Our hire depots supply rollers for compacting clay backfill in pipe trenches, and we no longer want anyone standing in the trench beside one. We need a remote-controlled trench roller that we run and repair ourselves.

1. We take 500 a year, at a middle price.
2. It compacts a strip 850 mm wide. Our workshop must be able to narrow it to enter a trench 850 mm wide between its boards.
3. It passes under struts 1.5 m above the trench floor, fits a trailer bed 2.3 m long and weighs at most 1.6 t ready for work.
4. It gives at least 30 kN of vibrating force at each axle, with a second setting under 20 kN for work near pipes.
5. It travels at 2.5 km/h on the flat, climbs a 25% clay ramp, and holds there with the engine stopped.
6. It turns within an outer radius of 2.6 m without tearing up finished ground. All drums stay down where the floor tips by 90 mm across the machine's width from one axle to the other.
7. The operator stands outside the trench, up to 15 m away. The machine stops if it loses him, if he comes within its reach, or if it tips over.
8. It works eight hours at half power without refuelling or recharging. Electrics are 12 V, like our other plant.
9. Site cranes lift it by one hook, up to 40 mm thick, with its covers shut.
10. The vibrator's bearings last 5,000 hours at the strong setting. A worn drum comes off on site without draining any oil, and daily checks need no tools.
11. The maker is a steel fabricator with a machine shop. It has no press tools for large panels, and any mould must pay for itself at this volume.

## Design

**Loads from the trench and the crane**

I plan for 1,440 kg ready to work, or 14.1 kN. A 25% ramp pulls back with 3.4 kN, and I allow 15% of the weight, 2.1 kN, for wet clay. Shared by four drums of 262.5 mm radius, that is 5.5 kN × 0.2625 / 4 = 360 N m each. The hardest static case is the crane, where half the machine hangs from the joint between the halves.

**Two halves that steer and roll**

A rigid frame with skid steering is simpler, but its drums scrub finished clay sideways, and on a floor that tips by 90 mm one drum hangs in the air. I split the machine midway between axles 1,000 mm apart. At 30° of steering the turning radius is 500 / tan 15° = 1,866 mm at the middle and 2.29 m at the outer ring.

A kingpin plus a separate roll journal would need two sets of bearings and seals. One maintenance-free spherical bearing of 45 mm bore does both jobs. It joins two 25 mm tongues, which meet at 7° of roll; the brief needs 6.1°. Size 45 is catalogued for 7° of tilt; size 50 allows only 6° and would miss the need. The ball alone would let the machine fold in pitch, so a link with two joint heads lies 125 mm above it. On the crane, 7.3 kN acting about 488 mm ahead of the ball puts 7.3 × 488 / 125 = 28.5 kN into the link. Its size 35 heads are rated at 153 kN. The ball takes as much: 28.5 kN / (60 × 25 mm) = 19 N/mm² on its liner. The 7.3 kN along its axis add 7.3 kN / 450 mm² = 16, and the liner bears 100.

Two 45/22 cylinders stand 150 mm either side of the ball. At 67 bar they push with 10.7 kN and pull with 8.1 kN: 2.8 kN m straight ahead, and 2.6 kN m when still turning into full lock. Scrubbing one axle on the spot takes about 0.7 × 7.1 kN × 0.22 m = 1.1 kN m.

**Shaking the drums and not the engine**

One vibrator on the chassis would shake engine, tanks and electronics. Instead each axle housing holds its own exciter and hangs on eight rubber mounts. The weights give 0.57 kg m, and at 41 Hz that is 0.57 × 257.6² = 38 kN. The housing and its drums, about 400 kg, circle by 0.57 / 400 = 1.4 mm. With mounts of about 195 N/mm each in shear, 8 × 195 × 1.4 = 2.2 kN reaches the frame.

For the gentle setting I could slow the shaft, but the frequency would fall too. A loose weight that swings half a turn when the shaft reverses keeps the frequency: 0.42 − 0.15 = 0.27 kg m gives 18 kN. Each NJ 2212 bearing carries 19 kN against a rating of 146 kN, which gives (146/19)^(10/3) = 900 million turns, or 6,000 hours at 2,460 rpm.

The travel motors fill the axle's line outside the exciter. The vibration motor therefore sits 112 mm lower and drives through a 1:1 spur pair.

**Drums, rings and the 36 mm gap**

Smooth drums only seal the surface of clay, so the drums carry pads. Each drum has its own motor with a spring-applied brake. A 160 cm³ motor rated at 450 N m covers the 360 N m. At 28 rpm the four take 17.9 l/min; a 10 cm³ pump at 2,400 rpm displaces 24.

The flow divider feeds both front drums alike, but at full lock the outer one's path is 2,088 / 1,645 = 1.27 times as long, and they would scuff. So a 0.6 mm orifice joins the divider's two front outlets. The outer drum needs 12% more than its 4.5 l/min; these 0.5 l/min cross at about 10 bar, which is 0.1 kN at a drum's rim against 0.7 × 3.5 = 2.5 kN of grip.

The outer 105 mm of each drum is a ring held by nine M12 bolts. With the rings off, the scrapers are the widest point, at 740 mm.

The chassis reaches the axle through the 36 mm gap between a pair of drums, as a 25 mm spine plate with 5.5 mm free on either side. A carrier plate under the exciter closes the rest of the gap and holds the scrapers, so they move with the drums and keep their 5 mm setting.

Shells are rolled from 12 mm strip, drawn shut round their discs and welded, which needs no foundry pattern of drum size. The 224 pads a machine, 112,000 a year, pay for forging dies. Hubs and spindles, 2,000 of each, are sand-cast in ductile iron and turned.

**Eight hours of power**

Half of 14.6 kW for eight hours is 58 kWh. At 0.15 kWh/kg that is 390 kg of battery, which would break the mass limit even without engine and fuel. A three-cylinder diesel burns about 2.5 l/h at half power, and the tank holds 28 l.

Vibration takes 21 l/min at up to 220 bar, 7.7 kW of oil. With pump losses, steering, charge pump and half travel speed up the ramp, I count about 13 kW. Full speed up the ramp with vibration on would need about 16 kW, so the operator must choose one or the other.

**Losing sight of the operator**

Radio works round corners, so the machine could keep running where nobody sees it. Infrared needs a clear line, and a hidden machine stops. Each hood carries a receiver that looks all round. The transmitter also sends a second signal of short range, and the controller stops the machine when a receiver gets it. Without current the pump centres, the brakes close and the engine stops, so a break in their leads is safe too. A break in a receiver's lead isn't: like mud, it hides the second signal. A tilt switch that opens at 45° also stops the engine.

**Skins that can be knocked about**

Spine, deck, rails and tongues are laser-cut S355, welded in fixtures; deck and rails are tapped afterwards. Side plates and bulkheads are 6 mm S235, cut, bent and bolted on with M10, so a dented one is replaced alone. The bulkheads taper toward the joint, so that the walls and the transport lock's lugs stay clear at full steering.

Steel hoods of this shape would need press tools. Rotation moulding in polyethylene needs only cheap moulds, and asks for even walls (4 mm here) and rounded edges. A double wall 25 mm thick gives stiffness. The same process makes both tanks.

The lifting eye is 20 mm plate on the rear bulkhead with a 48 mm hole. The rear hood is notched behind it for the hook.

**Hoses over the joint**

Hoses and cables cross close to the steering axis, in a bow between rubber clamps 360 mm apart; the tanks' lines rise from the front clamp straight to the tanks. Drum hoses go down slots in the spine. Both exciter motors are in series, so both axles run at the same setting.

**Building and mending it**

Each exciter is closed in its housing on the bench, and each axle is then hung in its chassis. The halves are joined at the ball, then link and cylinders go in. Engine, tanks and controls follow from above, then bulkheads, drums, scrapers, side plates and hoods.

To change a drum, the scrapers come off first. Seven bolts then release hub cover and drum, and the cover draws its splined flange off the motor shaft. The hub holds only grease and no hose is opened. Two rubber latches free each hood.

**Check against the brief**

The model below still lacks what 7 names for muddy or cut-off receivers, and that holds up its release.

1. Volume: the processes suit 500 a year. Price: not costed; parts and work have to be added up before release.
2. Width: 850 mm over the rings, but nothing rolls the 36 mm gap between the drums; the clay's density there is to be tested. Narrowing: met, 740 mm without rings for a trench of 850.
3. Height: met, 1,317 mm over the eye, under 1,500. Length: met, 2,006 mm over the hood hinges, under 2,300. Mass: 1,440 kg by estimate, to be weighed.
4. Force: strong setting met, 38 kN, and still 30 at 36.5 Hz. The gentle one gives 18 kN, but 20 at 43.3 Hz, for which 20.8 of the 21 l/min suffice; its speed must be measured, and the flow cut if it runs faster.
5. Speed: met, 2.8 km/h over the pads against 2.5. Climb: met on motor torque; grip on wet clay is to be tested. Holding takes 225 N m a drum; the brakes are to be tested for it.
6. Turning: radius met, 2.30 m over the rings' edges against 2.6; the orifice lets the front drums turn at their own speeds. Its size, the scuffing that is left and the pull lost when one front drum slips, at worst that of the whole front axle, are to be tested; it screws out for another size. Uneven floor: met, the tongues allow 7° against 6.1°, and the ball's bearing is catalogued for 7° of tilt. The joint is to be tested at full roll.
7. Stop on lost signal or tipping: provided for; the 15 m range is to be tested. Stop at close quarters: missed so far. It has no sensor but the infrared receivers, and the second signal must reach them from 1.6 m: the machine's edges lie up to 0.8 m from a receiver, and it rolls 0.8 m in the second that I allow for stopping. Mud that holds back three quarters of the light halves the signal's range. How strong the signal must be, and how a receiver that is cut off or too muddy for it stops the machine, have to be worked out and then tested.
8. Endurance: met, about 11 hours against 8. 12 V: met.
9. Lifting: hook met, a 48 mm hole for 40 mm with the hoods shut. The strength of the eye's bolts and the bulkhead behind them isn't shown, and must be worked out with the crane's jerk.
10. Bearing life: 6,000 hours by calculation against 5,000, but 5,100 at 42 Hz, and the grease's heat isn't in the sum; speed and temperature are to be measured. Drum change: met, no oil is drained. Daily checks: hoods, oil glass and coolant bottle need no tools; the engine's dipstick isn't in the model yet.
11. Tooling: met, no panel is pressed. Payback of the moulds: not costed; to be worked out from quotes at 500 a year.

Weak spots: the two exciter motors and their lines need an estimated 216 bar under a 220 bar relief valve, so cold oil may cost frequency. With an axle's whole load on one ring, a drum's rim is expected to use about half of its 5.5 mm to the spine. Both must be measured on the first machine.

design.py (build123d, millimetres) builds the pieces and their assembly, and ends with product, the parts list, where each made piece names the folder of its shop programs. Part 1 of 6:

FILE: design.py
"""Articulated trench roller with infrared remote control, 850 mm over the drum rings.

x points to the machine's right, y forward and z up, from the ground under the centre joint.
The rear frame is the front frame turned round, so both are drawn with y away from the joint.
Pieces of an axle are drawn with z outward along the axle, from the machine's middle, and y up.
"""
import math
from collections import defaultdict
from contextlib import contextmanager
from functools import cache, partial
from itertools import combinations

from build123d import *


UP = (Align.CENTER, Align.CENTER, Align.MIN)
DOWN = (Align.CENTER, Align.CENTER, Align.MAX)
CLEAR = {3: 3.4, 4: 4.5, 5: 5.5, 6: 6.6, 8: 9, 10: 11, 12: 13.5, 16: 17.5}  # clearance holes
PITCH = {3: 0.5, 4: 0.7, 5: 0.8, 6: 1, 8: 1.25, 10: 1.5, 12: 1.75, 16: 2}
COUNTERBORE = {10: (17, 10.5), 12: (20, 12.5), 16: (26, 19)}  # for cap screws: diameter and depth
FRONT, REAR, SIDES = 1, -1, (1, -1)

# ---- The machine
HALF = 291  # to the outside of a side plate; 601 over the bolt heads
END = 990  # from the joint to either end
AXLE_Y, AXLE_Z, BALL_Z = 500, 262.5, 370
STEER, STEER_RANGE, TWIST_RANGE = -11, 30, 7
CORNER_X, CORNER_Y = 226, 921  # the cut-off corners of the plan
SEAM = {FRONT: 267, REAR: 258}  # where side plate and bulkhead meet
SLANT = {FRONT: ((HALF, 156), (205, 48)), REAR: ((HALF, 178), (55, 42))}  # the bulkheads' slanted faces, side to nose

# ---- Side plates and bulkheads
PLATE, PLATE_BEND, ARCH_R, SKIRT_Z = 6, 8, 290, 362
# The frame's upper edge as (distance from the joint, height), from the machine's end inward
WAIST = {FRONT: [(END, 624), (826, 624), (781, 746), (660, 783), (535, 810), (400, 832), (SEAM[FRONT], 847)],
         REAR: [(END, 734), (538, 734), (417, 861), (SEAM[REAR], 861)]}
BULKHEAD_TOP = {FRONT: [(245, 1083), (88, 1083), (88, 1184), (64, 1242)],
                REAR: [(242, 1083), (126, 1083), (126, 1184), (98, 1244)]}
BULKHEAD_Z, CYLINDER_WAY, HOSE_WAY = 406, (86, 557), (95, 735)  # lower edge; flank width and height of the cut-out; half-width and height of its notch
END_Z, TOW_NOTCH = {FRONT: 434, REAR: 405}, {FRONT: (78, 502), REAR: (62, 477)}
END_BOLTS = {FRONT: [(20, 548), (60, 548), (103, 454), (192, 454)], REAR: [(20, 573), (60, 573), (158, 573), (130, 427), (192, 427)]}
SEAM_BOLT_Y, SEAM_BOLT_Z = {FRONT: 294, REAR: 274}, (603, 814)
SIDE_BOLTS = [(283, 497), (566, 603), (598, 603), (778, 425), (778, 449)]
FLANK_BOLTS = [(241, 457), (241, 603), (241, 814)]
SLANT_BOLTS = [(38, 592), (98, 592)]  # along the slanted face, and height
REST_Y, REST_Z, REST_BOLTS = {FRONT: 200, REAR: 217}, 1064, (-11, 11)
GRILLE_HALF, GRILLE_Z, GRILLE_T, GRILLE_PITCH, GRILLE_BAR = 172, (738, 1162), 2, (14, 20), 3
GRILLE_BOLTS = [(s * 158, z) for s in SIDES for z in (752, 1148)]
AIR_HALF, AIR_Z = 140, [(770, 972), (992, 1130)]
BUMPER, BUMPER_AT = (64, 50, 10), (155, 1196)
EYE_T, EYE_HALF, EYE_Z, HEIGHT = 20, 46, 1112, 1317
EYE_SHOULDER, EYE_SLOPE, EYE_CROWN, EYE_HOLE = 66, 40, 30, (48, 1268)  # over the hoods it is a flat peak; the hole's diameter and height
EYE_BOLTS = [(s * 20, z) for s in SIDES for z in (1140, 1205)]
HOOK_NOTCH = (84, 116)  # in the rear hood, for the crane's hook: width, and reach from the joint
LOCK_X, LOCK_Y, LOCK_Z, LOCK_T, LOCK_PIN, LOCK_HOLE = 262, {FRONT: 76, REAR: 124}, 682, 12, 12, 12.5
LOCK_LENGTH = LOCK_Y[FRONT] + LOCK_Y[REAR]
# The steering pulls the bar with up to 10.7 kN; a rear lug's two bolts stand in the line of that pull
LOCK_LUG, LOCK_LUG_TIP = (10, 45), 17  # flat bar; its end beyond the pin's middle
LOCK_FOOT, LOCK_FOOT_S, LOCK_BOLT_S, LOCK_BOLT_Z = (46, 106, 10), 36, 27, 40  # the foot's middle and its bolts, along the slanted face from its side

# ---- Welded chassis
SPINE_T, DECK_T, RAIL_T, WING_T = 25, 10, 10, 15
DECK_Z = 556
DECK_TOP = DECK_Z + DECK_T
RAIL_X = HALF - PLATE - RAIL_T
DECK_END = END - PLATE - RAIL_T
HOSE_SLOT, DECK_SLOT = (126, AXLE_Z + 172), 64  # over each axle the hoses go down in the spine's own plane: width and floor; the width of their way through the deck

# ---- Centre joint and steering
TONGUE_T, TONGUE_R, TONGUE_ROOT = 25, 100, 197
TONGUE_GAP = 12.2  # the tongues meet at 7 degrees of twist
TONGUE_Z = {REAR: BALL_Z - 15.5, FRONT: BALL_Z - 15.5 - TONGUE_GAP - TONGUE_T}
BALL_BORE, BALL_D, BALL_OD, BALL_INNER_W, BALL_OUTER_W = 45, 60, 68, 32, 25  # GE 45 spherical plain bearing, which tilts by 7 degrees
BALL_WAY, BALL_FIT, RING_FACE, CAP_H, RETAINER_H = 64, 67.96, 50, 16, 26
RETAINER_BOLTS = [(a * 46, b * 30) for a in SIDES for b in SIDES]
TOOLING_HOLES = [(s * 78, y) for s in SIDES for y in (0, 150)]  # hold a tongue while it is bored
LINK_Z, LUG_T, LUG_GAP = 495, 15, 42  # cylinders and pendulum support lie between two lug plates
LUG_Z = (LINK_Z - LUG_GAP / 2 - LUG_T, LINK_Z + LUG_GAP / 2)
LUG_BACK = {FRONT: 308, REAR: 230}
CYLINDER_X, CYLINDER_Y, PENDULUM_Y = 150, {FRONT: 283, REAR: 185}, {FRONT: 150, REAR: 0}
CYLINDER_BORE, CYLINDER_ROD, BARREL_D, BARREL_END, ROD_LENGTH, PISTON = 45, 22, 56, 325, 257, 24
CYLINDER_SHUT, CYLINDER_STROKE = 370, 165  # the inner cylinder bottoms, and stops the steering just past its range
CYLINDER_PORTS = (66, 100)
EYE_BALL, EYE_PIN, NIPPLE_ANGLE = 35, 20, 50  # a rod's grease nipple looks forward and outward, into the gap between the halves
# On the crane the front half hangs on the pendulum support with 28.5 kN: its heads bear 5.4 times that, its stud, pins and lugs over 4 times
HEAD_PIN, HEAD_BALL, HEAD_D, HEAD_W, HEAD_REACH, HEAD_SHANK, HEAD_THREAD = 35, 47, 78, 30, 70, 38, (28, 1.5, 29)  # hydraulic rod end, size 35
HEAD_RING, STUD_FLATS, STUD_THREAD, PENDULUM_LUG = (55, 20), 32, 27, 34  # the outer ring of a head's GE 35 bearing; the lugs' half-width at their tips
FLAG_T, FLAG_ARM = 6, {EYE_PIN: 32, HEAD_PIN: 36}  # a bolted flag keeps each link pin in and stops it turning

# ---- Drums
DRUM_R, SHELL_R, SHELL_T = AXLE_Z, 245, 12
DRUM_IN, DRUM_OUT, RING_OUT = 18, 320, 425
PAD_ROWS, PADS, PAD_FOOT, PAD_TOP = (73, 181, 290, 400), 14, (46, 58), (38, 48)
DISC_T, RING_DISC_T, WINDOWS = 15, 10, 6  # a shell is rolled open and drawn shut round its disc; the root gap of its seam takes up the plate's tolerance
RING_BOLTS, HUB_BOLTS, DRIVE_BOLTS = (9, 152.5), (7, 116), (5, 48)  # count and radius
COVER_R, COVER_T, SOCKET_D, SINK_D, HUB_R = 132.5, 18, 28, 22.4, 95
SCRAPER_TILT, SCRAPER_APEX, SCRAPER_LEG, SCRAPER_ROOT, SCRAPER_END = 10, 300, 70.5, 41.5, 370  # 5 clear of shell and pads
SCRAPER_T, SCRAPER_BEND, FOOT_T, FOOT_R, FOOT_HALF = 6, 18, 10, (252, 318), 55
FOOT_BOLTS, SCRAPER_SET = [(298, -38), (298, 38)], 5  # slots let the gap be set this far either way

# ---- Axles
# The exciter turns on the axle's line, within 10 of the centre of the 400 kg that it shakes, so the housing circles by 1.4 and doesn't rock.
# Eight mounts of 195 N/mm in shear and 3500 N/mm along their axis each lose 10 W by it. At peak drive the axle moves up to 7 against the spine's edge.
#   They roll by 195 kN m a radian: with the axle's whole load on one ring's pads, 2.9 kN m, a drum's rim comes 2.7 nearer to the spine's face, 5.5 away
MOUNT_D, MOUNT_H, MOUNT_PLATE, MOUNT_LEAF, MOUNT_STUD, MOUNT_DEPTH, MOUNT_BUSH = 80, 45, 5, 2, 37, 15, 20
MOUNT_R, MOUNT_ANGLES, MOUNT_SEAT = 181, (-5, 54), 13  # a cheek reaches this many degrees past them
MOUNTS = [(s * MOUNT_R * math.cos(math.radians(a)), MOUNT_R * math.sin(math.radians(a))) for a in MOUNT_ANGLES for s in SIDES]
APRON_HALF, APRON_Y, AXLE_PLAY = MOUNTS[0][0] + MOUNT_D / 2, MOUNTS[0][1] - MOUNT_D / 2, 18  # the spine ends at the mounts, this far from the carrier
CARRIER_R, GUARD_R, GUARD_T, GUARD_ANGLE = 240, (173, 228), 12, 44  # the stone guards stand 5 from the shell, to either side of the gear case
CHEEK_IN, CHEEK_T, REGISTER_R, REGISTER_H = SPINE_T / 2 + MOUNT_H, 26, 112, 3
CHEEK_OUT, CHEEK_R, CHEEK_REACH = CHEEK_IN + CHEEK_T, 135, 208
PAD_Z, PAD_HALF = CHEEK_OUT - 1, 67  # the milled strip between the webs, on which the gear case seals
TUBE_R, TUBE_BORE_R, TUBE_BOLT_R, TUBE_BOLT_ANGLES, TUBE_THREAD, ARCH = 129, 111, 120, (-72, -47, 0, 47, 72), 24, 141
TUBE_SEAT = CHEEK_OUT - 12  # under the heads of a cheek's screws
EXCITER_BEARING, BEARING_LIP = (60, 110, 28), 101  # NJ 2212, rated 146 kN: at 19 kN and 2460 rpm it lasts 6000 h; the bore of the lip behind it
BEARING_OUT = PAD_Z - 3
SHAFT_SEAT, CHEEK_SEAT = 60.02, 109.973  # m5 and N6: warm, 0.02 to 0.05 of the bearing's C4 clearance is left
GEAR_MODULE, GEAR_TEETH, GEAR_PLAY, GEAR_Z = 2, 56, 0.2, (84, 92)  # the travel motor fills the axle's line, so the vibration motor drives 1:1 from below
MOTOR_DROP = GEAR_MODULE * GEAR_TEETH
GEAR_CASE_T, GEAR_ROOM, GEAR_CASE_BOLTS, GEAR_CASE_DOWELS = 21, (60, 11), [(44, 62), (54, -56), (44, -174)], [(-56, 44), (56, -156)]  # the room's radius and depth
MOTOR_FACE = PAD_Z + GEAR_CASE_T
MOTOR_PILOT, MOTOR_BOLT_X, VIBRATION_PORT, DRAIN_PORT = 80, 54.5, (46, 24, 50), (-46, -45, 66)  # ISO 3019-2 two-bolt flange 80 A2
MOTOR_TAPER, MOTOR_KEY, MOTOR_NUT, NUT_ROOM = (17, 5, 95, 78), (3, 10), (12, 1.5, 19, 8), (40, 19)  # its 1:5 shaft end: diameter, taper, and the hub's two faces; key width and top
GREASE_PORT, RETURN_HOLE = (0, -190), (12, -100)  # each housing holds 300 g of fluid grease, which weights and gears fling through both open bearings; the drum's windows pass this port
# Fixed weights 0.42 kg m, loose weight 0.15 kg m: at 41 Hz 38 kN together and 18 kN opposed. All are faced, and the loose one has 1 of play
FIXED_R, FIXED_HUB, FIXED_T, FIXED_BORE = 108, 48, 35, 70
LOOSE_R, LOOSE_HUB, LOOSE_T, LOOSE_BORE, BUSH_OD, BUSH_W = 106, 50, 28, 75, 80, 25
STOP_R, STOP_D, STOP_SEAT, STOP_LENGTH, COLLAR_HALF = 80, 16, 14, 90, LOOSE_T / 2 + 0.5
BUFFER_D = 35  # takes the loose weight's 8 J with 12 kN
SHAFT_HALF, GEAR_PILOT, GEAR_SCREWS, GEAR_THREAD = 80, (20, 8), (3, 20), 15
DRIVE_SPLINE, PUMP_SPLINE = (14, 15.9, 13.6), (9, 7.9, 6.25)  # teeth, tip and root radius: SAE C, SAE A
WEB_X, WEB_T, WEB_Y, WEB_ROOT, WEB_BOLT_Y, WEB_THREAD = 85, 25, (-52, 62), 68, (-35, 5, 45), 27
WEB_DOWEL, WEB_DOWEL_Y, WEB_DOWEL_DEPTH = (10, 30), 25, 16
FLANGE_IN, FLANGE_OUT, FLANGE_R, SPINDLE_BORE, SEAL_SEAT = 185, 210, 112, 70, 130
MOTOR_BOLTS = [(a * 55, b * 55) for a in SIDES for b in SIDES]
TAPER_BORE, TAPER_OD, TAPER_T, TAPER_CONE, TAPER_CUP = 90, 160, 32.5, 30, 26  # 30218
CONE_IN, HUB_IN, HUB_RIB, NUT_H, CUP_SEAT = 226, 211, 6, 16, 159.92  # R7, as the cups turn
SEAL_W = 14.5  # the 1 mm gap between hub and flange keeps stones from the seal
CONE_OUT = CONE_IN + 2 * TAPER_T + HUB_RIB
DRIVE_IN, DRIVE_OUT, DRIVE_SHAFT, TRAVEL_MOTOR_END = 283, 328, 32, MOTOR_FACE + 2
O_RING, O_RING_GROOVE, COVER_SPIGOT, HUB_NOSE = (155, 3), (77.6, DRUM_OUT - 10, 4), 12, DRUM_OUT - 1.5  # squeezed radially by 21 %, whatever the disc's thickness; the groove's radius, start and width

# ---- Hoods: double-walled rotation mouldings
HOOD_WALL, FOOT_WALL, HOOD_THICK, HOOD_CREASE, ROOM_CREASE, HOOD_EDGE, HOOD_GAP = 4, 3.3, 25, 12, 8, 8, 4
REAR_FACE = [(-END, 734), (-937, 990)]
REAR_TOP = [(0, -627, 1191), (0, -340, 1252), (0, -55, 1282)]
REAR_DECK = [(0, -937, 996), (0, -820, 1036), (0, -700, 1068)]
RECEIVER_PAD = {FRONT: [(607, 1210), (735, 1168)], REAR: [(-682, 1184), (-560, 1213)]}  # the flats that carry the receivers
FRONT_TOP = [(0, 45, 1282), (0, 500, 1230), (0, 935, 1080)]
RECEIVER_Y, RECEIVER_R, DOME_R, DOME_H, GASKET_T, DOME_FLANGE = {FRONT: 672, REAR: -616}, 56, 42, 36, 5, 3
DOME_SEAT, DOME_FOOT = 4.2, 9  # three feet of this height and diameter limit the gasket's squeeze
RECEIVER_SCREWS, SENSOR_BOARD_R, SENSOR_SCREW_X, SENSOR_Z = (3, 49.5), 32, 26, 8
STRIP, STRIP_ENDS, STRIP_SCREWS, STRIP_SEAT, STRIP_AIR = (330, 42, 4), [(63, -512), (180, -250)], (-105, 105), 2.6, 0.6
FINGER_RECESS, GRIP = (52, 40, 48, 7), (56, 44, 62, 12)  # half-widths at the lid's edge and away from it, length, depth
LID_HALF, LID_Y, LID_Z, LID_WALL, LID_GAP = 197, -724, 893, 3, 3
LID_PIVOT, LID_HINGE_X, LID_LEAF_DROP, LID_OPEN, LID_BOSS_H = (-729, 1061), 126, 20, 100, 13
LID_SCREWS, LID_HINGE_SCREWS = [(s * 13, -22) for s in SIDES], [(s * 27, -16) for s in SIDES]
HASP_X, HASP_T, HASP_SCREWS, STAPLE_SCREWS = 133, 2, [(s * 11, 26) for s in SIDES], [(s * 27, -14) for s in SIDES]
PANEL_WINDOW, PANEL_T, PANEL_V = [(228, 560), (208, 1003)], 3, (15, 395)  # half-width and height of the nose window; the panel's edges above the hinge
PANEL_FLANGE, PANEL_BOLT_S, PANEL_BOLT_V = 62, 42, (50, 200, 350)
HINGE_X, HINGE_W, HINGE_R, HINGE_LEAF, HINGE_BOLTS = 158, 110, 11, 5, (-30, 30)
HINGE_Y, HINGE_RISE, HINGE_DROP, HINGE_UP = END + 2, 12, 44, 45
LEAN = {FRONT: 7, REAR: math.degrees(math.atan2(REAR_FACE[1][0] - REAR_FACE[0][0], REAR_FACE[1][1] - REAR_FACE[0][1]))}  # of the hoods' ends
NUT_HEAD, NUT_HOLE, SUNK_HOLE, SUNK_RIM, SUNK_LENGTH = 1.5, 11, 7, 9.6, 16.5  # M8 flat-head and M5 countersunk rivet nuts
LEAF_REACH = (HINGE_Y - END) * math.cos(math.radians(LEAN[REAR])) + HINGE_RISE * math.sin(math.radians(LEAN[REAR])) + HOOD_THICK + NUT_HEAD
LATCH_S, LATCH_PIVOT, LATCH_OPEN = {FRONT: 48, REAR: 60}, (1018, 14), 80
LATCH_SCREWS, KEEPER_SCREWS, KEEPER_TOP = [(-10, 987), (10, 987)], [(0, 1107), (0, 1141)], 1132
STRUT_LENGTH, STRUT_STROKE, STRUT_TUBE, STRUT_RISE = 585, 250, 310, 11
STRUT_FOOT, STRUT_HEAD = (468, -47), (166, 112)  # inward and up from the hood's hinge
STRUT_PLATE_T, STRUT_BOLTS = 4, [(10, 48), (-28, 26)]  # from the strut's head

# ---- Engine bay
CRANK_Z, BELL_Y, PUMP_PLATE_T, PUMP_END = 795, 690, 16, 850
ENGINE_FEET, ENGINE_MOUNT, ENGINE_FOOT_T = [(s * 200, y) for s in SIDES for y in (330, 640)], (50, 30, 2.5), 12
ENGINE_FOOT_DROP = 20  # the feet are cranked down to short, stiff mounts, which keep engine and pumps off valve block and nose panel in a full stop
BELL_R, BELL_BOLTS, PUMP_PILOT, PUMP_BOLT_X, PUMP_SHAFT = 150, (6, 138), 82.55, 53.2, 31.8  # SAE A two-bolt flange and its shaft, which ends 2.2 short of the flywheel
PUMP_PORTS_Y, TRAVEL_PORTS_Y, GEAR_PORTS_Y, SERVO_Y = 764, PUMP_END - 14, PUMP_END + 45, 774
BELL_BORE, SPIGOT_H, SPIGOT_WALL = 250, 4, 12  # the pump plate is centred in the flywheel housing
COUPLING_BOLTS, COUPLING_D, FLYWHEEL_Y = (4, 80), 190, 672  # and the coupling in the flywheel
MUFFLER_AT, AIR_FILTER_AT, FUEL_FILTER_AT = (0, 665, 950), (-112, 460, 985), (130, 580, 840)  # the engine's pads
MUFFLER_BOLTS, AIR_FILTER_BOLTS, FUEL_FILTER_BOLTS = [(s * 40, 0) for s in SIDES], [(0, s * 150) for s in SIDES], [(s * 28, 0) for s in SIDES]
INTAKE_D, INTAKE_OD, INTAKE_BEND_Y = 36, 44, 262
FILTER_OUTLET, ENGINE_INLET = (-156, 332, 1055), (-112, 295, 962)  # the roots of the intake's two stubs
VALVE_BLOCK, VALVE_AT, VALVE_PITCH = (80, 250, 80), (190, 803), 38
VALVES = ("vibrate", "low", "high", "brake", "left", "right")
VALVE_BOLTS, PRESSURE_Z, TANK_GALLERY_X = [(a * 31, b * 113) for a in SIDES for b in SIDES], 16, 17
# Size 08 three-way cartridge cavity, 3/4-16 UNF, as diameter and depth: seal recess, thread, room of the tank port and two sealing lands
CAVITY = [(20, 2.5), (19.05, 13), (17.5, 17.5), (15.875, 32), (14.288, 43)]
LEAD_INS = [(20.6, 0, 20), (17.3, 17.5, 15.875), (15.7, 32, 14.288)]  # 30 degree cones for the O-rings: diameter, depth and the bore below
TANK_DEPTH, WORK_DEPTH, CROSS_DRILL = 14.5, 28.5, 6  # the side ports; 6.8 and 9.8 of the lands are left whole
CAVITY_PITCH = 25.4 / 16
PORT, PORT_PITCH, PORT_DRILL, PORT_DEPTH = 13.157, 1.337, 11.8, 12  # G1/4
ADAPTOR_BORE = {"8 S": 5, "10 L": 7}  # ISO 8434-1: the heavy series on the travel lines, the light one on the valve block
COCK, COCK_DRILL, COCKS = 16.662, 15.25, {FRONT: [(-170, 940)], REAR: [(-155, 948), (-195, 948)]}  # G3/8; engine oil, fuel and hydraulic oil drain clear of the drums
DIVIDER_AT, RELAY_AT, BOTTLE_AT, DIVIDER_BOLTS = (-205, 800), (195, 485), (-208, 485), [(0, -80), (0, 80)]
LOCK_VALVE_AT, LOCK_VALVE_BOLTS, LOCK_VALVE_PORT = (232, 225), [(0, -52), (0, 52)], (12, 20, 56)
TAIL_PIPE, COOLER_T = (-110, 890), 62
PIPE_D, LAGGING_D, PIPE_ROOM = 36, 46, 25  # on its rubber feet the engine moves the pipe 5 for each g
AIR_OUT_X, AIR_OUT_Y = [(-76, -22), (24, 135)], (770, 955)  # the cooling air leaves through the deck

# ---- The lines that cross the joint
# Each line stands in a bow from the front clamp to the rear clamp or its tank: between the clamps it has 366 or more of length, and needs 355 at most at full lock and twist
GUIDE_Y, GUIDE_HALF, GUIDE_TOP, GUIDE_FOOT, GUIDE_WINDOW, GUIDE_RUBBER, BOW = 180, 100, 680, 40, (74, 660), 12, 70
GUIDE_BOLTS = [(s * 87, GUIDE_Y + 26) for s in SIDES]
CLAMP_BOLTS = [(s * 87, z) for s in SIDES for z in (592, 666)]
HOSE_ROW, HOSE_RUN, DRAIN_LANE, EXCITER_LANE = 6, 182, 15, 47  # in a spine's slot: the two rows, their height over the axle as they run out to the motors, and the lanes
DECK_LINES = {"brake": (-44, 584, 10), "B": (-22, 584, 13), "A": (0, 584, 13), "series": (22, 584, 16), "high": (44, 584, 16),
              "plus": (-40, 612, 14), "harness": (-10, 612, 13), "start": (16, 612, 6), "minus": (40, 612, 10)}  # x, z and diameter
TANK_LINES = {"return": (-61, 642, 16), "motor drain": (-40, 646, 10), "suction": (-10, 641, 34), "charge": (27, 642, 24), "pump drain": (58, 642, 22),
              "fuel": (62, 616, 8), "fuel return": (66, 600, 6)}  # these sweep up to the tanks
LINES = DECK_LINES | TANK_LINES

# ---- Rear bay
SHEET, SHEET_BEND = 4, 4
SHELF_Y, SHELF_HALF, SHELF_Z, FEET_HALF = (195, 758), 212, 666, 267  # four bolts hold the shelf, and four the console over the battery
CONSOLE_Y, CONSOLE_HALF, CONSOLE_Z = (765, 915), 197, 905
TANK_WALL, TANK_EDGE, TANK_HOLE, TANK_SCREWS = 5, 22, 48, (3, 35)
TANK = {"fuel": (460, 245, 282), "oil": (440, 175, 300)}  # 28 l; 16 l and room for it to swell
TANK_Y, TANK_MOUTH_X, SUMP_D, SUMP_H = {"fuel": 598, "oil": 322}, 135, 90, 16
SUMP_HOLE, GLASS_HOLE, OIL_LEVEL = 20, 25, 232
STRAINER_AT, STRAINER_DIP, STRAINER_TAIL = (150, 68), 120, (26, 45)  # in the oil tank's front wall, well under the oil's level; its hose tail's height and reach
BATTERY, BATTERY_Y = (242, 175, 190), 852  # case L2
BAR_W, BAR_T, LONG_BAR, SHORT_BAR = 36, 6, 281, 211
BRANCH_BLOCK, BRANCH_AT, BRANCH_BOLTS, BRANCH_WAYS = (140, 40, 32), (110, 392), [(-56, 0), (56, 0)], (28, -28, 0)
DISPLAY_AT, STOP_AT, KEY_AT, FUSE_AT, TRANSMITTER_AT = (-95, 802), (25, 802), (78, 802), (137, 802), (0, 876)
MASTER_AT, TILT_AT, TILT_SCREWS = (152, 876), (805, 720), [(0, -26), (0, 26)]
DISPLAY_CUT, FUSE_CUT, TRANSMITTER_CUT, BUTTON_HOLE = (130, 48), (50, 44), (210, 50), 22.5
CASE, CASE_WALL, CASE_FLANGE, CASE_AT = (184, 112, 40), 3, 14, (840, 800)
CASE_SCREWS, CASE_GASKET, CASE_SEAT = [(a * 55, b * 64) for a in SIDES for b in SIDES], 2, 1.6  # four feet of this height limit the gasket's squeeze
BOARD, BOARD_T, STANDOFF_H = (170, 100), 1.6, 8
BOARD_SCREWS = [(a * 80, b * 45) for a in SIDES for b in SIDES]
SOCKET_AT, SHROUD, SHROUD_H, PLUG_BACK, SOCKET_SCREWS = (45, 0), (26, 63), 20, 45, [(0, -40), (0, 40)]  # sealed 35-way header, through the console's leg
SOCKET_ROWS, SOCKET_PITCH, SOCKET_PIN_HOLE = (12, 11, 12), 4, 1.7
SOCKET_PINS = [(SOCKET_AT[0] + SOCKET_PITCH * (row - 1), SOCKET_AT[1] + SOCKET_PITCH * ((count - 1) / 2 - k)) for row, count in enumerate(SOCKET_ROWS) for k in range(count)]
LEADS = {"supply": (-26, 39), "outputs' supply": (-16, 39), "display": (-6, 40), "tilt": (6, 40), "fuel gauge": (16, 39),
         "earth": (-24, 26), "oil sensor": (-14, 26), "main harness": (0, 28), "receiver": (20, 26)}  # where they leave its plug, downward: along it, and from the board's side of the leg


# ================================================================ Features that many pieces share

def holes(d, points):
    """Round holes in the open sketch."""
    with Locations(*points):
        Circle(d / 2, mode=Mode.SUBTRACT)


def ring_of(count, radius, start=90):
    return [(radius * math.cos(a), radius * math.sin(a)) for a in (math.radians(start + 360 * k / count) for k in range(count))]


def mirrored(points):
    """A half outline or hole pattern with its other half, about x = 0."""
    return [*points, *[(-x, y) for x, y in points[::-1] if x]]


def at(point, way=(0, 0, 1)):
    """A place whose z looks along way."""
    return Plane(origin=point, z_dir=way).location


def on_face(points, z, way=(0, 0, 1)):
    return [at((x, y, z), way) for x, y in points]


def block(xs, ys, zs, mode=Mode.ADD):
    with Locations((sum(xs) / 2, sum(ys) / 2, sum(zs) / 2)):
        Box(abs(xs[1] - xs[0]), abs(ys[1] - ys[0]), abs(zs[1] - zs[0]), mode=mode)


def rod(d, a, b, mode=Mode.ADD):
    """A cylinder from a to b."""
    with Locations(at(a, Vector(b) - Vector(a))):
        Cylinder(d / 2, (Vector(b) - Vector(a)).length, align=UP, mode=mode)


def bore(d, depth, places):
    """Flat-ended or through holes, from each place down its z."""
    with Locations(*places):
        Cylinder(d / 2, depth, align=DOWN, mode=Mode.SUBTRACT)


def drilled(d, depth, places):
    """Blind holes that end in the drill's point."""
    bore(d, depth, places)
    with Locations(*[place * Pos(0, 0, -depth) for place in places]):
        Cone(0, d / 2, 0.3 * d, align=DOWN, mode=Mode.SUBTRACT)


def tapped(d, depth, places, pitch=None):
    """Blind threads, drilled three pitches deeper."""
    pitch = pitch or PITCH[d]
    drilled(d - pitch, depth + 3 * pitch, places)
    bore(d, depth, places)


def pierce(groups):
    """Holes in a moulded wall, each group as diameter, depth, countersink and places."""
    for d, depth, sink, places in groups:
        above = [place * Pos(0, 0, 1) for place in places]
        bore(d, depth + 1, above)
        if sink:
            with Locations(*above):
                Cone(d / 2, sink / 2 + 1, (sink - d) / 2 + 1, align=DOWN, mode=Mode.SUBTRACT)


def chamfered(outline):
    """An outline's points; a third number takes that corner off."""
    points = []
    for before, corner, after in zip([outline[-1], *outline], outline, [*outline[1:], outline[0]]):
        here = Vector(corner[:2])
        cuts = [here + (Vector(other[:2]) - here).normalized() * corner[2] for other in (before, after)] if len(corner) > 2 else [here]
        points += [(p.X, p.Y) for p in cuts]
    return points


def turned(outline, mode=Mode.ADD):
    """Revolves an outline of (radius, z) about z."""
    with BuildSketch(Plane.XZ) as section:
        Polygon(*chamfered(outline), align=None)
    revolve(section.sketch, axis=Axis.Z, mode=mode)


def round_off(sketch, radius, *points):
    for point in points:
        fillet(sketch.vertices().sort_by_distance((*tuple(point)[:2], 0))[0], radius)


def left_of(path, distance):
    """The path moved to its left."""
    path = [Vector(p) for p in path]
    lefts = [Vector(a.Y - b.Y, b.X - a.X).normalized() for a, b in zip(path, path[1:])]
    moved = [p + (a + b) * (distance / (1 + a.dot(b))) for p, a, b in zip(path, [lefts[0], *lefts], [*lefts, lefts[-1]])]
    return [(p.X, p.Y) for p in moved]


def folded(path, thick, radius, z0, z1):
    """A brake-formed plate whose bends run along z; the metal lies left of the path."""
    back = left_of(path, thick)
    with BuildSketch(Plane.XY.offset(z0)) as section:
        Polygon(*path, *back[::-1], align=None)
        for a, b, c, behind in zip(path, path[1:], path[2:], back[1:]):
            turns_left = (Vector(b) - Vector(a)).cross(Vector(c) - Vector(b)).Z > 0
            round_off(section, radius + thick * turns_left, b)
            round_off(section, radius + thick * (not turns_left), behind)
    extrude(section.sketch, amount=z1 - z0)


def facet(a, b):
    """One flat of a folded plate: x from a toward b, y along the bends, z out of the metal."""
    way = (Vector(b) - Vector(a)).normalized()
    return Plane(origin=a, x_dir=way, z_dir=(way.Y, -way.X, 0))


def cut_out(plane, outline, depth, radius=0, corners=()):
    """Cuts an outline away, that deep to either side of the plane."""
    with BuildSketch(plane) as window:
        Polygon(*outline, align=None)
        round_off(window, radius, *[outline[k] for k in corners])
    extrude(window.sketch, amount=depth, both=True, mode=Mode.SUBTRACT)


def box_outline(xs, ys):
    return [(xs[0], ys[0]), (xs[1], ys[0]), (xs[1], ys[1]), (xs[0], ys[1])]


def hexagon(flats, z0, z1, mode=Mode.ADD):
    with BuildSketch(Plane.XY.offset(z0)) as section:
        RegularPolygon(flats / 2, 6, major_radius=False)
    extrude(section.sketch, amount=z1 - z0, mode=mode)


# ================================================================ Standard parts

FLANGE_HEAD = {6: (10, 6.6, 14.2), 8: (13, 8.1, 18), 10: (15, 9.2, 22.3), 12: (16, 11.5, 26.6)}  # DIN 6921: flats, height, flange
PAN_HEAD = {2.9: (5.5, 2.4), 3: (5.6, 2.4), 4: (8, 3.1), 5: (9.5, 3.7)}


def shank(d, length, tip=0.6):
    return [(0, -length), (d / 2, -length, tip), (d / 2, 0)]


def make_flange_bolt(d, length):
    flats, height, flange = FLANGE_HEAD[d]
    with BuildPart() as bolt:
        turned([*shank(d, length), (flange / 2, 0), (flange / 2, 0.15 * d), (0.45 * flats, 0.32 * d), (0, 0.32 * d)])
        hexagon(flats, 0, height)
    return bolt.part


def make_flange_nut(d):
    flats, _, flange = FLANGE_HEAD[d]
    with BuildPart() as nut:
        turned([(0, 0), (flange / 2, 0), (flange / 2, 0.15 * d), (0.45 * flats, 0.32 * d), (0, 0.32 * d)])
        hexagon(flats, 0, d)
        Hole(d / 2)
    return nut.part


def make_hex_nut(d, flats, height):
    with BuildPart() as nut:
        hexagon(flats, 0, height)
        Hole(d / 2)
    return nut.part


def make_cap_screw(d, length):
    head, key = {10: (16, 8), 12: (18, 10), 16: (24, 14)}[d]
    with BuildPart() as screw:
        turned([*shank(d, length), (head / 2, 0), (head / 2, d, d / 10), (0, d)])
        hexagon(key, 0.45 * d, d, Mode.SUBTRACT)
    return screw.part


def make_countersunk_screw(d, length):
    with BuildPart() as screw:
        turned([(0, -length), (d / 2, -length, d / 10), (d / 2, -0.62 * d), (1.12 * d, 0), (0, 0)])
        hexagon(*{6: (4, -3.3), 10: (6, -4.4)}[d], 0, Mode.SUBTRACT)
    return screw.part


def make_pan_screw(d, length, tapping=False):
    head, height = PAN_HEAD[d]
    with BuildPart() as screw:
        tip = [(0, -length), (0.1 * d, -length), (d / 2, 0.8 * d - length), (d / 2, 0)] if tapping else shank(d, length, 0.12 * d)
        turned([*tip, (head / 2, 0), (head / 2, 0.5 * height), (0.32 * head, height), (0, height)])
        with Locations((0, 0, height), Location((0, 0, height), (0, 0, 90))):
            Box(0.5 * head, 0.12 * head, 0.55 * height, align=DOWN, mode=Mode.SUBTRACT)
    return screw.part


def make_pin(d, length):
    with BuildPart() as pin:
        turned([(0, 0), (d / 2, 0, d / 10), (d / 2, length, d / 10), (0, length)])
    return pin.part


def make_threaded_rod(length):
    with BuildPart() as stud:
        turned([(0, -length), (4, -length, 0.6), (4, 0, 0.6), (0, 0)])
    return stud.part


def make_sleeve(inside, outside, length):
    """A plain bush."""
    with BuildPart() as sleeve:
        Cylinder(outside / 2, length, align=UP)
        Hole(inside / 2)
    return sleeve.part


def make_key(width, height, length):
    with BuildPart() as key:
        with BuildSketch():
            SlotOverall(length, width)
        extrude(amount=height)
    return key.part


def make_rivet_nut():
    with BuildPart() as nut:
        turned([(4, -19), (5.45, -19, 0.5), (5.45, 0), (8, 0), (8, NUT_HEAD), (4.5, NUT_HEAD), (4.5, -11), (4, -11)])
    return nut.part


def make_sunk_nut():
    body, head, floor = SUNK_HOLE / 2 - 0.05, SUNK_RIM / 2 - 0.25, 1.5 - SUNK_LENGTH
    with BuildPart() as nut:
        turned([(2.5, floor), (0, floor), (0, -SUNK_LENGTH), (body, -SUNK_LENGTH, 0.4), (body, body - SUNK_RIM / 2), (head, -0.25), (2.5, -0.25)])
    return nut.part


def make_locking_nut():
    with BuildPart() as nut:
        hexagon(8, 0, 4.7)
        turned([(0, 4.7), (3.75, 4.7), (3.75, 6.2, 0.55), (0, 6.2)])
        Hole(2.5)
    return nut.part


def make_r_clip(d=2.5, length=45):
    """Its straight leg lies along x, through the pin."""
    grip, loop, bend, y = (LOCK_PIN + d) / 2 + 0.05, 2.4 * d, 2 * d, 3.2 * d
    x = math.sqrt((grip + bend) ** 2 - y ** 2)
    back = -x - math.sqrt((bend + loop) ** 2 - (y - loop) ** 2)
    f, g, tip = loop / (loop + bend), grip / (grip + bend), length + back - loop - d / 2
    with BuildPart() as clip:
        with BuildLine() as wire:
            last = Line((tip, 0), (back, 0))
            for end in ((back - f * (x + back), loop + f * (y - loop)), (-g * x, g * y), (g * x, g * y), (x + 0.77 * bend, y - 0.64 * bend)):
                last = TangentArc(last @ 1, end, tangent=last % 1)
        with BuildSketch(Plane((tip, 0, 0), z_dir=(-1, 0, 0))):
            Circle(d / 2)
        sweep(path=wire.line)
    return clip.part


MOUNT_LAYER = (MOUNT_H - 2 * MOUNT_PLATE - 2 * MOUNT_LEAF) / 3
MOUNT_LEAVES = [MOUNT_PLATE + MOUNT_LAYER + k * (MOUNT_LAYER + MOUNT_LEAF) for k in range(2)]
LEAF_RADII = (MOUNT_BUSH / 2 + 4, MOUNT_D / 2 - 1.5)


def make_mount_rubber(d, height, plate, tapped_ends=(), leaves=()):
    """Each tapped end holds the bush of a nut plate; steel leaves stiffen it along its axis."""
    with BuildPart() as rubber:
        turned(box_outline((0, d / 2), (plate, height - plate)))
        for z in tapped_ends:
            rod(MOUNT_BUSH, (0, 0, z - MOUNT_DEPTH), (0, 0, z + MOUNT_DEPTH), Mode.SUBTRACT)
        for z in leaves:
            turned(box_outline(LEAF_RADII, (z, z + MOUNT_LEAF)), Mode.SUBTRACT)
    return rubber.part


def make_mount_leaf():
    with BuildPart() as leaf:
        turned(box_outline(LEAF_RADII, (0, MOUNT_LEAF)))
    return leaf.part


def make_mount_stud_plate(d, plate, thread, length):
    with BuildPart() as stud:
        turned([*shank(thread, length, 0.12 * thread), (d / 2 - 0.3, 0), (d / 2 - 0.3, plate), (0, plate)])
    return stud.part


def make_mount_nut_plate():
    with BuildPart() as nut:
        turned([(6, 0), (MOUNT_D / 2 - 0.3, 0), (MOUNT_D / 2 - 0.3, MOUNT_PLATE), (MOUNT_BUSH / 2, MOUNT_PLATE), (MOUNT_BUSH / 2, MOUNT_DEPTH), (6, MOUNT_DEPTH)])
    return nut.part


# ================================================================ Welded chassis

def make_spine(half):
    """The backbone, in the side view: it comes down between the drums and carries the tongue and the axle's mounts."""
    gusset = [(183, 405), (125, 405), (125, 288), (190, 288)]
    near, far, low = AXLE_Y - APRON_HALF, AXLE_Y + APRON_HALF, AXLE_Z + APRON_Y
    apron = [(near, 312), (near, low), (far, low), (far, 405)]
    arch = box_outline((AXLE_Y - ARCH, AXLE_Y + ARCH), (low, AXLE_Z))
    with BuildPart() as spine:
        with BuildSketch() as side:
            Polygon((205, DECK_Z), (205, LUG_Z[0]), (183, LUG_Z[0]), *gusset, *apron, (DECK_END, 405), (DECK_END, DECK_Z), align=None)
            round_off(side, 14, *gusset[1:3])
            round_off(side, 6, apron[0])
            round_off(side, 16, apron[3])
            holes(2 * ARCH, [(AXLE_Y, AXLE_Z)])  # the exciter shakes in this arch
            Polygon(*arch, align=None, mode=Mode.SUBTRACT)
            round_off(side, MOUNT_D / 2 - 2, *apron[1:3], *arch[:2])
            holes(CLEAR[12], [(AXLE_Y + x, AXLE_Z + y) for x, y in MOUNTS])
            holes(50, [(915, 460)])  # towing eye
            Polygon(*box_outline((0, TONGUE_ROOT), (TONGUE_Z[half] - 0.2, TONGUE_Z[half] + TONGUE_T + 0.2)), align=None, mode=Mode.SUBTRACT)
            Polygon(*box_outline((0, LUG_BACK[half]), (LUG_Z[0], LUG_Z[1] + LUG_T + 0.2)), align=None, mode=Mode.SUBTRACT)
            with Locations((AXLE_Y, HOSE_SLOT[1])):
                RectangleRounded(HOSE_SLOT[0], 250, 12, align=(Align.CENTER, Align.MIN), mode=Mode.SUBTRACT)
        extrude(amount=SPINE_T)
    return spine.part


BALL_SEAT = BALL_Z - BALL_OUTER_W / 2 - TONGUE_Z[REAR]  # the shoulder under the bearing


def make_tongue(half):
    with BuildPart() as tongue:
        with BuildSketch():
            Circle(TONGUE_R)
            Rectangle(2 * TONGUE_R, TONGUE_ROOT, align=(Align.CENTER, Align.MIN))
            holes(CLEAR[8], TOOLING_HOLES)
        extrude(amount=TONGUE_T)
        if half == FRONT:
            bore(BALL_BORE, TONGUE_T, [Pos(0, 0, TONGUE_T)])
        else:
            turned([(0, 0), (BALL_WAY / 2, 0), (BALL_WAY / 2, BALL_SEAT), (BALL_FIT / 2, BALL_SEAT), (BALL_FIT / 2, TONGUE_T), (0, TONGUE_T)], Mode.SUBTRACT)
            bore(10, TONGUE_T, on_face(RETAINER_BOLTS, TONGUE_T))
    return tongue.part


def make_wing():
    """Ties tongue and lug plate to the spine."""
    with BuildPart() as wing:
        with BuildSketch():
            Polygon((0, 296), (60, 296), (87.5, 312), (87.5, 385), (70, LUG_Z[0]), (0, LUG_Z[0]), align=None)
        extrude(amount=WING_T)
    return wing.part


def make_cross_member():
    """Backs both rear lug plates, and takes the crane's pull from a side rail to the spine"""
    span = RAIL_X - SPINE_T / 2
    with BuildPart() as member:
        with BuildSketch():
            Polygon((0, 446), (175, 446), (span, 478), (span, DECK_Z), (0, DECK_Z), align=None)
        extrude(amount=WING_T)
    return member.part


def lug_pins(half):
    """Their diameters and places in the plan; x points along the flag."""
    return [*[(EYE_PIN, Pos(s * CYLINDER_X, CYLINDER_Y[half]) * Rot(0, 0, 90 + 90 * s)) for s in SIDES], (HEAD_PIN, Pos(0, PENDULUM_Y[half]) * Rot(0, 0, 90))]


def make_lug_plate(half):
    """Two of them take the pins of both cylinders and of the pendulum support."""
    tip, bar, back = PENDULUM_Y[half] - PENDULUM_LUG, CYLINDER_Y[half] - 27, LUG_BACK[half]
    arm = [(PENDULUM_LUG, tip), *([(PENDULUM_LUG, tip + 48), (84, 205), (84, bar)] if half == FRONT else [(PENDULUM_LUG, 50), (60, bar)])]
    ears = [(CYLINDER_X + 28, bar), (CYLINDER_X + 28, back)]
    with BuildPart() as lug:
        with BuildSketch() as plan:
            Polygon(*mirrored([*arm, *ears]), align=None)
            round_off(plan, PENDULUM_LUG - 2, *mirrored(arm[:1]))
            round_off(plan, 22, *mirrored([*arm[1:], *ears]))
            for d, pin in lug_pins(half):
                holes(d, [pin])
                holes(8, [pin * Pos(FLAG_ARM[d], 0)])
        extrude(amount=LUG_T)
    return lug.part


def shelf_bolts(ys):
    return [(s * (FEET_HALF - 16), y) for s in SIDES for y in (ys[0] + 25, ys[1] - 25)]


def placed(points, origin):
    return [(origin[0] + x, origin[1] + y) for x, y in points]


BATTERY_RODS = [(s * LONG_BAR / 2, BATTERY_Y) for s in SIDES]


def make_deck(half):
    (x0, y0), (x1, y1) = left_of([(0, SLANT[half][1][1]), *SLANT[half][::-1]], PLATE + 2)[1:]
    corner = (RAIL_X, y0 + (y1 - y0) * (RAIL_X - x0) / (x1 - x0))
    with BuildPart() as deck:
        with BuildSketch():
            Polygon(*mirrored([(x0, y0), corner, (RAIL_X, CORNER_Y - 6), (CORNER_X - 8, DECK_END)]), align=None)
            with Locations((0, AXLE_Y)):
                RectangleRounded(DECK_SLOT, HOSE_SLOT[0], 12, mode=Mode.SUBTRACT)
            for d, pin in lug_pins(half):
                if pin.position.Y > y0:
                    with Locations(pin * Pos(FLAG_ARM[d] / 2, 0)):
                        SlotCenterToCenter(FLAG_ARM[d], d + 18, mode=Mode.SUBTRACT)  # the link pins go in through these
            holes(8, GUIDE_BOLTS)
            holes(COCK, COCKS[half])
            if half == FRONT:
                for x0, x1 in AIR_OUT_X:
                    with Locations(((x0 + x1) / 2, sum(AIR_OUT_Y) / 2)):
                        RectangleRounded(x1 - x0, AIR_OUT_Y[1] - AIR_OUT_Y[0], 12, mode=Mode.SUBTRACT)
                with Locations(*[(s * CYLINDER_X, CYLINDER_Y[FRONT] - sum(CYLINDER_PORTS) / 2) for s in SIDES]):
                    RectangleRounded(84, 76, 20, mode=Mode.SUBTRACT)
                holes(CLEAR[10], ENGINE_FEET)
                holes(8, placed(VALVE_BOLTS, VALVE_AT) + placed(LOCK_VALVE_BOLTS, LOCK_VALVE_AT) + [p for unit in (DIVIDER_AT, RELAY_AT, BOTTLE_AT) for p in placed(DIVIDER_BOLTS, unit)])
                holes(LAGGING_D + 2 * PIPE_ROOM, [TAIL_PIPE])
            else:
                holes(8, shelf_bolts(SHELF_Y) + shelf_bolts(CONSOLE_Y) + BATTERY_RODS + placed(BRANCH_BOLTS, BRANCH_AT))
        extrude(amount=DECK_T)
    return deck.part


def hinge_z(half):
    return WAIST[half][0][1] + HINGE_RISE


def from_hinge(half, point):
    return HINGE_Y - point[0], hinge_z(half) + point[1]


def side_bolts(half):
    return [*[(SEAM_BOLT_Y[half], z) for z in SEAM_BOLT_Z], *SIDE_BOLTS]


def make_side_rail():
    """Inside each side plate, tapped for the bolts of either half."""
    outline = [(220, 437), (262, 437), (330, 540), (700, 540), (758, 440), (758, 406), (798, 406), (798, DECK_TOP + 16), (640, DECK_TOP + 16), (615, 623),
               (548, 623), (544, 718), (504, 718), (490, DECK_TOP + 16), (340, DECK_TOP + 16), (314, 623), (314, 834), (220, 834)]
    with BuildPart() as rail:
        with BuildSketch() as side:
            Polygon(*outline, align=None)
            fillet(side.vertices(), 8)
            holes(2 * ARCH_R + 4, [(AXLE_Y, AXLE_Z)])
            Polygon(*box_outline((330, 700), (DECK_Z - 2, DECK_TOP)), align=None)
            holes(10, sorted({*side_bolts(FRONT), *side_bolts(REAR), *FLANK_BOLTS}))
            holes(8, [from_hinge(half, STRUT_FOOT) for half in (FRONT, REAR)])
        extrude(amount=RAIL_T)
    return rail.part


def make_end_plate(half):
    notch, notch_z = TOW_NOTCH[half]
    top = {FRONT: DECK_TOP + 9, REAR: DECK_TOP + 26}[half]
    with BuildPart() as end:
        with BuildSketch() as view:
            Polygon(*mirrored([(notch + 2, notch_z + 2), (notch + 2, END_Z[half] + 2), (CORNER_X - 12, END_Z[half] + 2), (CORNER_X - 12, top)]), align=None)
            fillet(view.vertices(), 6)
            holes(10, mirrored(END_BOLTS[half]))
        extrude(amount=RAIL_T)
    return end.part

def make_deck_lug():
    """Stands on the deck behind a bulkhead's slanted face."""
    (s0, z), (s1, _) = SLANT_BOLTS
    with BuildPart() as lug:
        with BuildSketch() as view:
            Rectangle(s1 - s0 + 32, z + 16 - DECK_TOP, align=(Align.CENTER, Align.MIN))
            fillet(view.vertices().group_by(Axis.Y)[-1], 10)
            holes(10, [(s * (s1 - s0) / 2, z - DECK_TOP) for s in SIDES])
        extrude(amount=RAIL_T)
    return lug.part


# ================================================================ Side plates and bulkheads

def side_plate_path(half, side=1):
    path = [(HALF, SEAM[half] + 0.5), (HALF, CORNER_Y), (CORNER_X, END), (0.5, END)]
    return [(side * x, y) for x, y in path][::side]


def hinge_bolts(half):
    return [(HINGE_X + x, hinge_z(half) - HINGE_DROP) for x in HINGE_BOLTS]


def make_side_plate(half, side):
    """Side, cut-off corner and half of the end in one bent plate."""
    path, (notch, notch_z) = side_plate_path(half), TOW_NOTCH[half]
    with BuildPart() as plate:
        folded(path, PLATE, PLATE_BEND, SKIRT_Z, 900)
        cut_out(Plane.YZ, [(END + 10, WAIST[half][0][1]), *WAIST[half][1:], (SEAM[half], 950), (END + 10, 950)], HALF + 10)
        bore(2 * ARCH_R, 20, [at((HALF + 5, AXLE_Y, AXLE_Z), (1, 0, 0))])
        cut_out(facet(*path[1:3]), [(44, SKIRT_Z - 5), (400, SKIRT_Z - 5), (400, END_Z[half]), (50, END_Z[half])], 200)
        cut_out(Plane.XZ.offset(-END), box_outline((-10, notch), (SKIRT_Z, notch_z)), 10, 8, [2])
        bore(CLEAR[10], PLATE, [at((HALF, y, z), (1, 0, 0)) for y, z in side_bolts(half)])
        bore(CLEAR[10], PLATE, [at((x, END, z), (0, 1, 0)) for x, z in END_BOLTS[half] + hinge_bolts(half)])
        if side < 0:
            mirror(about=Plane.YZ, mode=Mode.REPLACE)
    return plate.part


def bulkhead_path(half):
    return mirrored([*SLANT[half][::-1], (HALF, SEAM[half] - 0.5)][::-1])[::-1]


def slant(half, side, along):
    """A place on a bulkhead's slanted face, so far from its side: y up from the ground, z outward."""
    (x0, y0), (x1, y1) = SLANT[half]
    a, b = (side * x0, y0), (side * x1, y1)
    return Location(facet(*[b, a][::side])) * Pos((math.dist(a, b) - along) if side > 0 else along, 0)


def nose(half, x, z):
    """A place on a bulkhead's nose: y up, z toward the joint."""
    return Location(Plane.XZ.offset(-SLANT[half][1][1])) * Pos(x, z)


def make_bulkhead(half):
    (x0, y0), (x1, y1) = SLANT[half]
    run, top = math.dist(*SLANT[half]), BULKHEAD_TOP[half]
    along = lambda y: (y0 - y + PLATE * (x0 - x1) / run) * run / (y0 - y1)  # of the edge whose inner corner lies at y
    face = Plane(slant(half, -1, 0))
    with BuildPart() as wall:
        folded(bulkhead_path(half), PLATE, PLATE_BEND, BULKHEAD_Z, top[-1][1])
        split(bisect_by=Plane.YZ, keep=Keep.BOTTOM)
        cut_out(Plane.YZ.offset(-HALF), [(SEAM[half], WAIST[half][-1][1]), (SEAM[half], 1300), (y0 + 10, 1300), (y0 + 10, top[0][1]), top[0]], 10)
        cut_out(Plane.YZ.offset(-HALF), [(SEAM[half] - 24, BULKHEAD_Z), (SEAM[half], BULKHEAD_Z), (SEAM[half], BULKHEAD_Z + 34)], 10)
        edge = [(along(y), z) for y, z in top[1:]]
        cut_out(face, [(-60, top[0][1]), *edge, (edge[-1][0], 1300), (-60, 1300)], 40)
        cut_out(face, box_outline((CYLINDER_WAY[0], 500), (BULKHEAD_Z - 5, CYLINDER_WAY[1])), 250, 20, [3])
        if half == REAR:
            cut_out(face, box_outline((run * (x0 - HOSE_WAY[0]) / (x0 - x1), 500), (BULKHEAD_Z, HOSE_WAY[1])), 100, 16, [3])
        else:
            cut_out(Plane(nose(half, 0, 0)), box_outline((-HOSE_WAY[0], 10), (BULKHEAD_Z, HOSE_WAY[1])), 10, 16, [3])
        bore(CLEAR[10], PLATE, [at((-HALF, y, z), (-1, 0, 0)) for y, z in FLANK_BOLTS] + [slant(half, -1, s) * Pos(0, z) for s, z in SLANT_BOLTS])
        bore(CLEAR[6], PLATE, [at((-HALF, REST_Y[half] + y, REST_Z), (-1, 0, 0)) for y in REST_BOLTS])
        bore(5, PLATE, [slant(half, -1, LATCH_S[half]) * Pos(*screw) for screw in LATCH_SCREWS])
        mirror(about=Plane.YZ)
        if half == REAR:
            bore(CLEAR[12], PLATE, [nose(half, *bolt) for bolt in EYE_BOLTS])
            bore(CLEAR[10], PLATE, [lock_foot(z) * Pos(*bolt) for z in LOCK_LUGS[half] for bolt in LOCK_BOLTS])
        else:
            bore(CLEAR[8], PLATE, [nose(half, *bolt) for bolt in GRILLE_BOLTS])
            for zs in AIR_Z:
                cut_out(Plane(nose(half, 0, 0)), box_outline((-AIR_HALF, AIR_HALF), zs), 10, 10, range(4))
    return wall.part


def make_grille():
    with BuildPart() as grille:
        with BuildSketch():
            with Locations((0, sum(GRILLE_Z) / 2)):
                RectangleRounded(2 * GRILLE_HALF, GRILLE_Z[1] - GRILLE_Z[0], 8)
            for z0, z1 in AIR_Z:
                with Locations((0, (z0 + z1) / 2)), GridLocations(*GRILLE_PITCH, 2 * AIR_HALF // GRILLE_PITCH[0], round((z1 - z0) / GRILLE_PITCH[1])):
                    Rectangle(*[pitch - GRILLE_BAR for pitch in GRILLE_PITCH], mode=Mode.SUBTRACT)
            holes(CLEAR[8], GRILLE_BOLTS)
        extrude(amount=GRILLE_T)
    return grille.part


def make_bumper():
    with BuildPart() as pad:
        with BuildSketch():
            RectangleRounded(*BUMPER[:2], 6)
        extrude(amount=BUMPER[2])
    return pad.part


def make_lifting_eye():
    slope = math.radians(EYE_SLOPE)
    peak = (0, HEIGHT + EYE_CROWN * (1 / math.cos(slope) - 1))
    side = [(EYE_HALF, EYE_Z), (EYE_HALF, EYE_BOLTS[-1][1]), (EYE_SHOULDER, peak[1] - EYE_SHOULDER * math.tan(slope))]
    with BuildPart() as eye:
        with BuildSketch() as view:
            Polygon(*side, peak, *[(-x, z) for x, z in side[::-1]], align=None)
            round_off(view, EYE_CROWN, peak)
            round_off(view, 12, *mirrored(side))
            holes(EYE_HOLE[0], [(0, EYE_HOLE[1])])
            holes(CLEAR[12], EYE_BOLTS)
        extrude(amount=EYE_T)
    return eye.part


def make_hood_rest():
    with BuildPart() as rest:
        with BuildSketch():
            RectangleRounded(44, 2 * (BULKHEAD_TOP[FRONT][0][1] - REST_Z), 4)
            holes(6, [(y, 0) for y in REST_BOLTS])
        extrude(amount=20)
    return rest.part


def make_rubber_foot():
    with BuildPart() as foot:
        Cone(6.7, 8, HOOD_GAP, align=DOWN)
    return foot.part


LOCK_LUGS = {FRONT: [LOCK_Z], REAR: [LOCK_Z, LOCK_Z + LOCK_LENGTH]}


def lock_lug_root(half):
    """Where a lug's middle meets the left slanted face, or its foot on that face, and the mitre there."""
    (x0, y0), (x1, y1) = SLANT[half]
    mitre = math.atan2(y0 - y1, x0 - x1)
    return y0 - (x0 - LOCK_X + LOCK_LUG[0] / 2) * math.tan(mitre) - LOCK_FOOT[2] * (half == REAR) / math.cos(mitre), math.degrees(mitre)


def lock_hole(half):
    return at((-half * LOCK_X, LOCK_Y[half], 0), (-half, 0, 0))


def lock_foot(z):
    """On the rear bulkhead's left slanted face, z outward."""
    return slant(REAR, 1, LOCK_FOOT_S) * Pos(0, z)


LOCK_BOLTS = [(LOCK_FOOT_S - LOCK_BOLT_S, s * LOCK_BOLT_Z) for s in SIDES]


def make_lock_lug(half):
    """It points across the joint. The front one is welded to its bulkhead, each rear one to a bolted foot."""
    (root, mitre), (thick, height), tip = lock_lug_root(half), LOCK_LUG, LOCK_Y[half] - LOCK_LUG_TIP
    rise = thick / 2 * math.tan(math.radians(mitre))
    plan = [(LOCK_X, tip), (LOCK_X, root + rise), (LOCK_X - thick, root - rise), (LOCK_X - thick, tip)]
    with BuildPart() as lug:
        with BuildSketch():
            Polygon(*[(-half * x, y) for x, y in plan][::-half], align=None)
        extrude(amount=height / 2, both=True)
        bore(LOCK_HOLE, thick, [lock_hole(half)])
    return lug.part


def make_lock_foot():
    with BuildPart() as foot:
        with BuildSketch():
            RectangleRounded(*LOCK_FOOT[:2], 8)
            holes(CLEAR[10], LOCK_BOLTS)
        extrude(amount=LOCK_FOOT[2])
    return foot.part


def make_lock_bar():
    with BuildPart() as bar:
        with BuildSketch():
            SlotCenterPoint((LOCK_LENGTH / 2, 0), (0, 0), 32)
            holes(LOCK_HOLE, [(0, 0), (LOCK_LENGTH, 0)])
        extrude(amount=LOCK_T)
    return bar.part


CLIP_Z, CLIP_HOLE = -LOCK_T - LOCK_LUG[0] - 2, 3  # under the pin's head
LOCK_PIN_OUTLINE = [(0, CLIP_Z - 6), (LOCK_PIN / 2, CLIP_Z - 6, 1), (LOCK_PIN / 2, 0), (9.5, 0), (9.5, 5, 1), (0, 5)]
CLIP_WAY = at((LOCK_PIN / 2, 0, CLIP_Z), (1, 0, 0))


def make_lock_pin():
    with BuildPart() as pin:
        turned(LOCK_PIN_OUTLINE)
        bore(CLIP_HOLE, LOCK_PIN, [CLIP_WAY])
    return pin.part


GUIDE_PATH = [(GUIDE_Y, GUIDE_TOP), (GUIDE_Y, DECK_TOP), (GUIDE_Y + GUIDE_FOOT, DECK_TOP)]
CLAMP_TAPS = [at((GUIDE_Y, z, x), (-1, 0, 0)) for x, z in CLAMP_BOLTS]


def make_hose_guide():
    """An arch on two feet, seen along x; it frames the rubber that the lines pass through."""
    with BuildPart() as guide:
        folded(GUIDE_PATH, SHEET, SHEET_BEND, -GUIDE_HALF, GUIDE_HALF)
        cut_out(Plane.ZY.offset(-GUIDE_Y), box_outline((-GUIDE_WINDOW[0], GUIDE_WINDOW[0]), (DECK_Z, GUIDE_WINDOW[1])), GUIDE_FOOT + 1, 8, [2, 3])
        bore(CLEAR[8], SHEET, [at((y, DECK_TOP + SHEET, x), (0, 1, 0)) for x, y in GUIDE_BOLTS])
        bore(6, SHEET, CLAMP_TAPS)
    return guide.part


def clamp_outline():
    with Locations((0, (DECK_TOP + GUIDE_TOP) / 2)):
        RectangleRounded(2 * GUIDE_HALF, GUIDE_TOP - DECK_TOP - 2, 6)
    holes(CLEAR[6], CLAMP_BOLTS)


def make_hose_grommet(lines):
    with BuildPart() as grommet:
        with BuildSketch() as view:
            clamp_outline()
            for x, z, d in lines.values():
                holes(d, [(x, z)])
        extrude(view.sketch, amount=GUIDE_RUBBER)
    return grommet.part


def make_clamp_frame():
    with BuildPart() as frame:
        with BuildSketch() as view:
            clamp_outline()
            with Locations((0, GUIDE_WINDOW[1])):
                RectangleRounded(2 * GUIDE_WINDOW[0], GUIDE_TOP - DECK_TOP, 8, align=(Align.CENTER, Align.MAX), mode=Mode.SUBTRACT)
        extrude(view.sketch, amount=SHEET)
    return frame.part


# ================================================================ Centre joint and steering

def ball_zone(outer, inner, width):
    """A slice of a spherical shell."""
    Sphere(outer)
    Sphere(inner, mode=Mode.SUBTRACT)
    Box(200, 200, width, mode=Mode.INTERSECT)


def make_joint_outer_ring():
    with BuildPart() as ring:
        turned([(0, -BALL_OUTER_W / 2), (BALL_OD / 2, -BALL_OUTER_W / 2, 0.6), (BALL_OD / 2, BALL_OUTER_W / 2, 0.6), (0, BALL_OUTER_W / 2)])
        Sphere(BALL_D / 2 + 1.52, mode=Mode.SUBTRACT)
    return ring.part


def make_joint_liner(layer):
    """The sliding layer (0) and its backing (1)."""
    with BuildPart() as liner:
        ball_zone(BALL_D / 2 + 0.75 + 0.75 * layer, BALL_D / 2 + 0.02 + 0.75 * layer, BALL_OUTER_W - 1)
    return liner.part


def make_joint_inner_ring():
    with BuildPart() as ring:
        Sphere(BALL_D / 2)
        Box(100, 100, BALL_INNER_W, mode=Mode.INTERSECT)
        Hole(BALL_BORE / 2)
    return ring.part


JOINT_SPACER_H = BALL_Z - BALL_INNER_W / 2 - TONGUE_Z[FRONT] - TONGUE_T
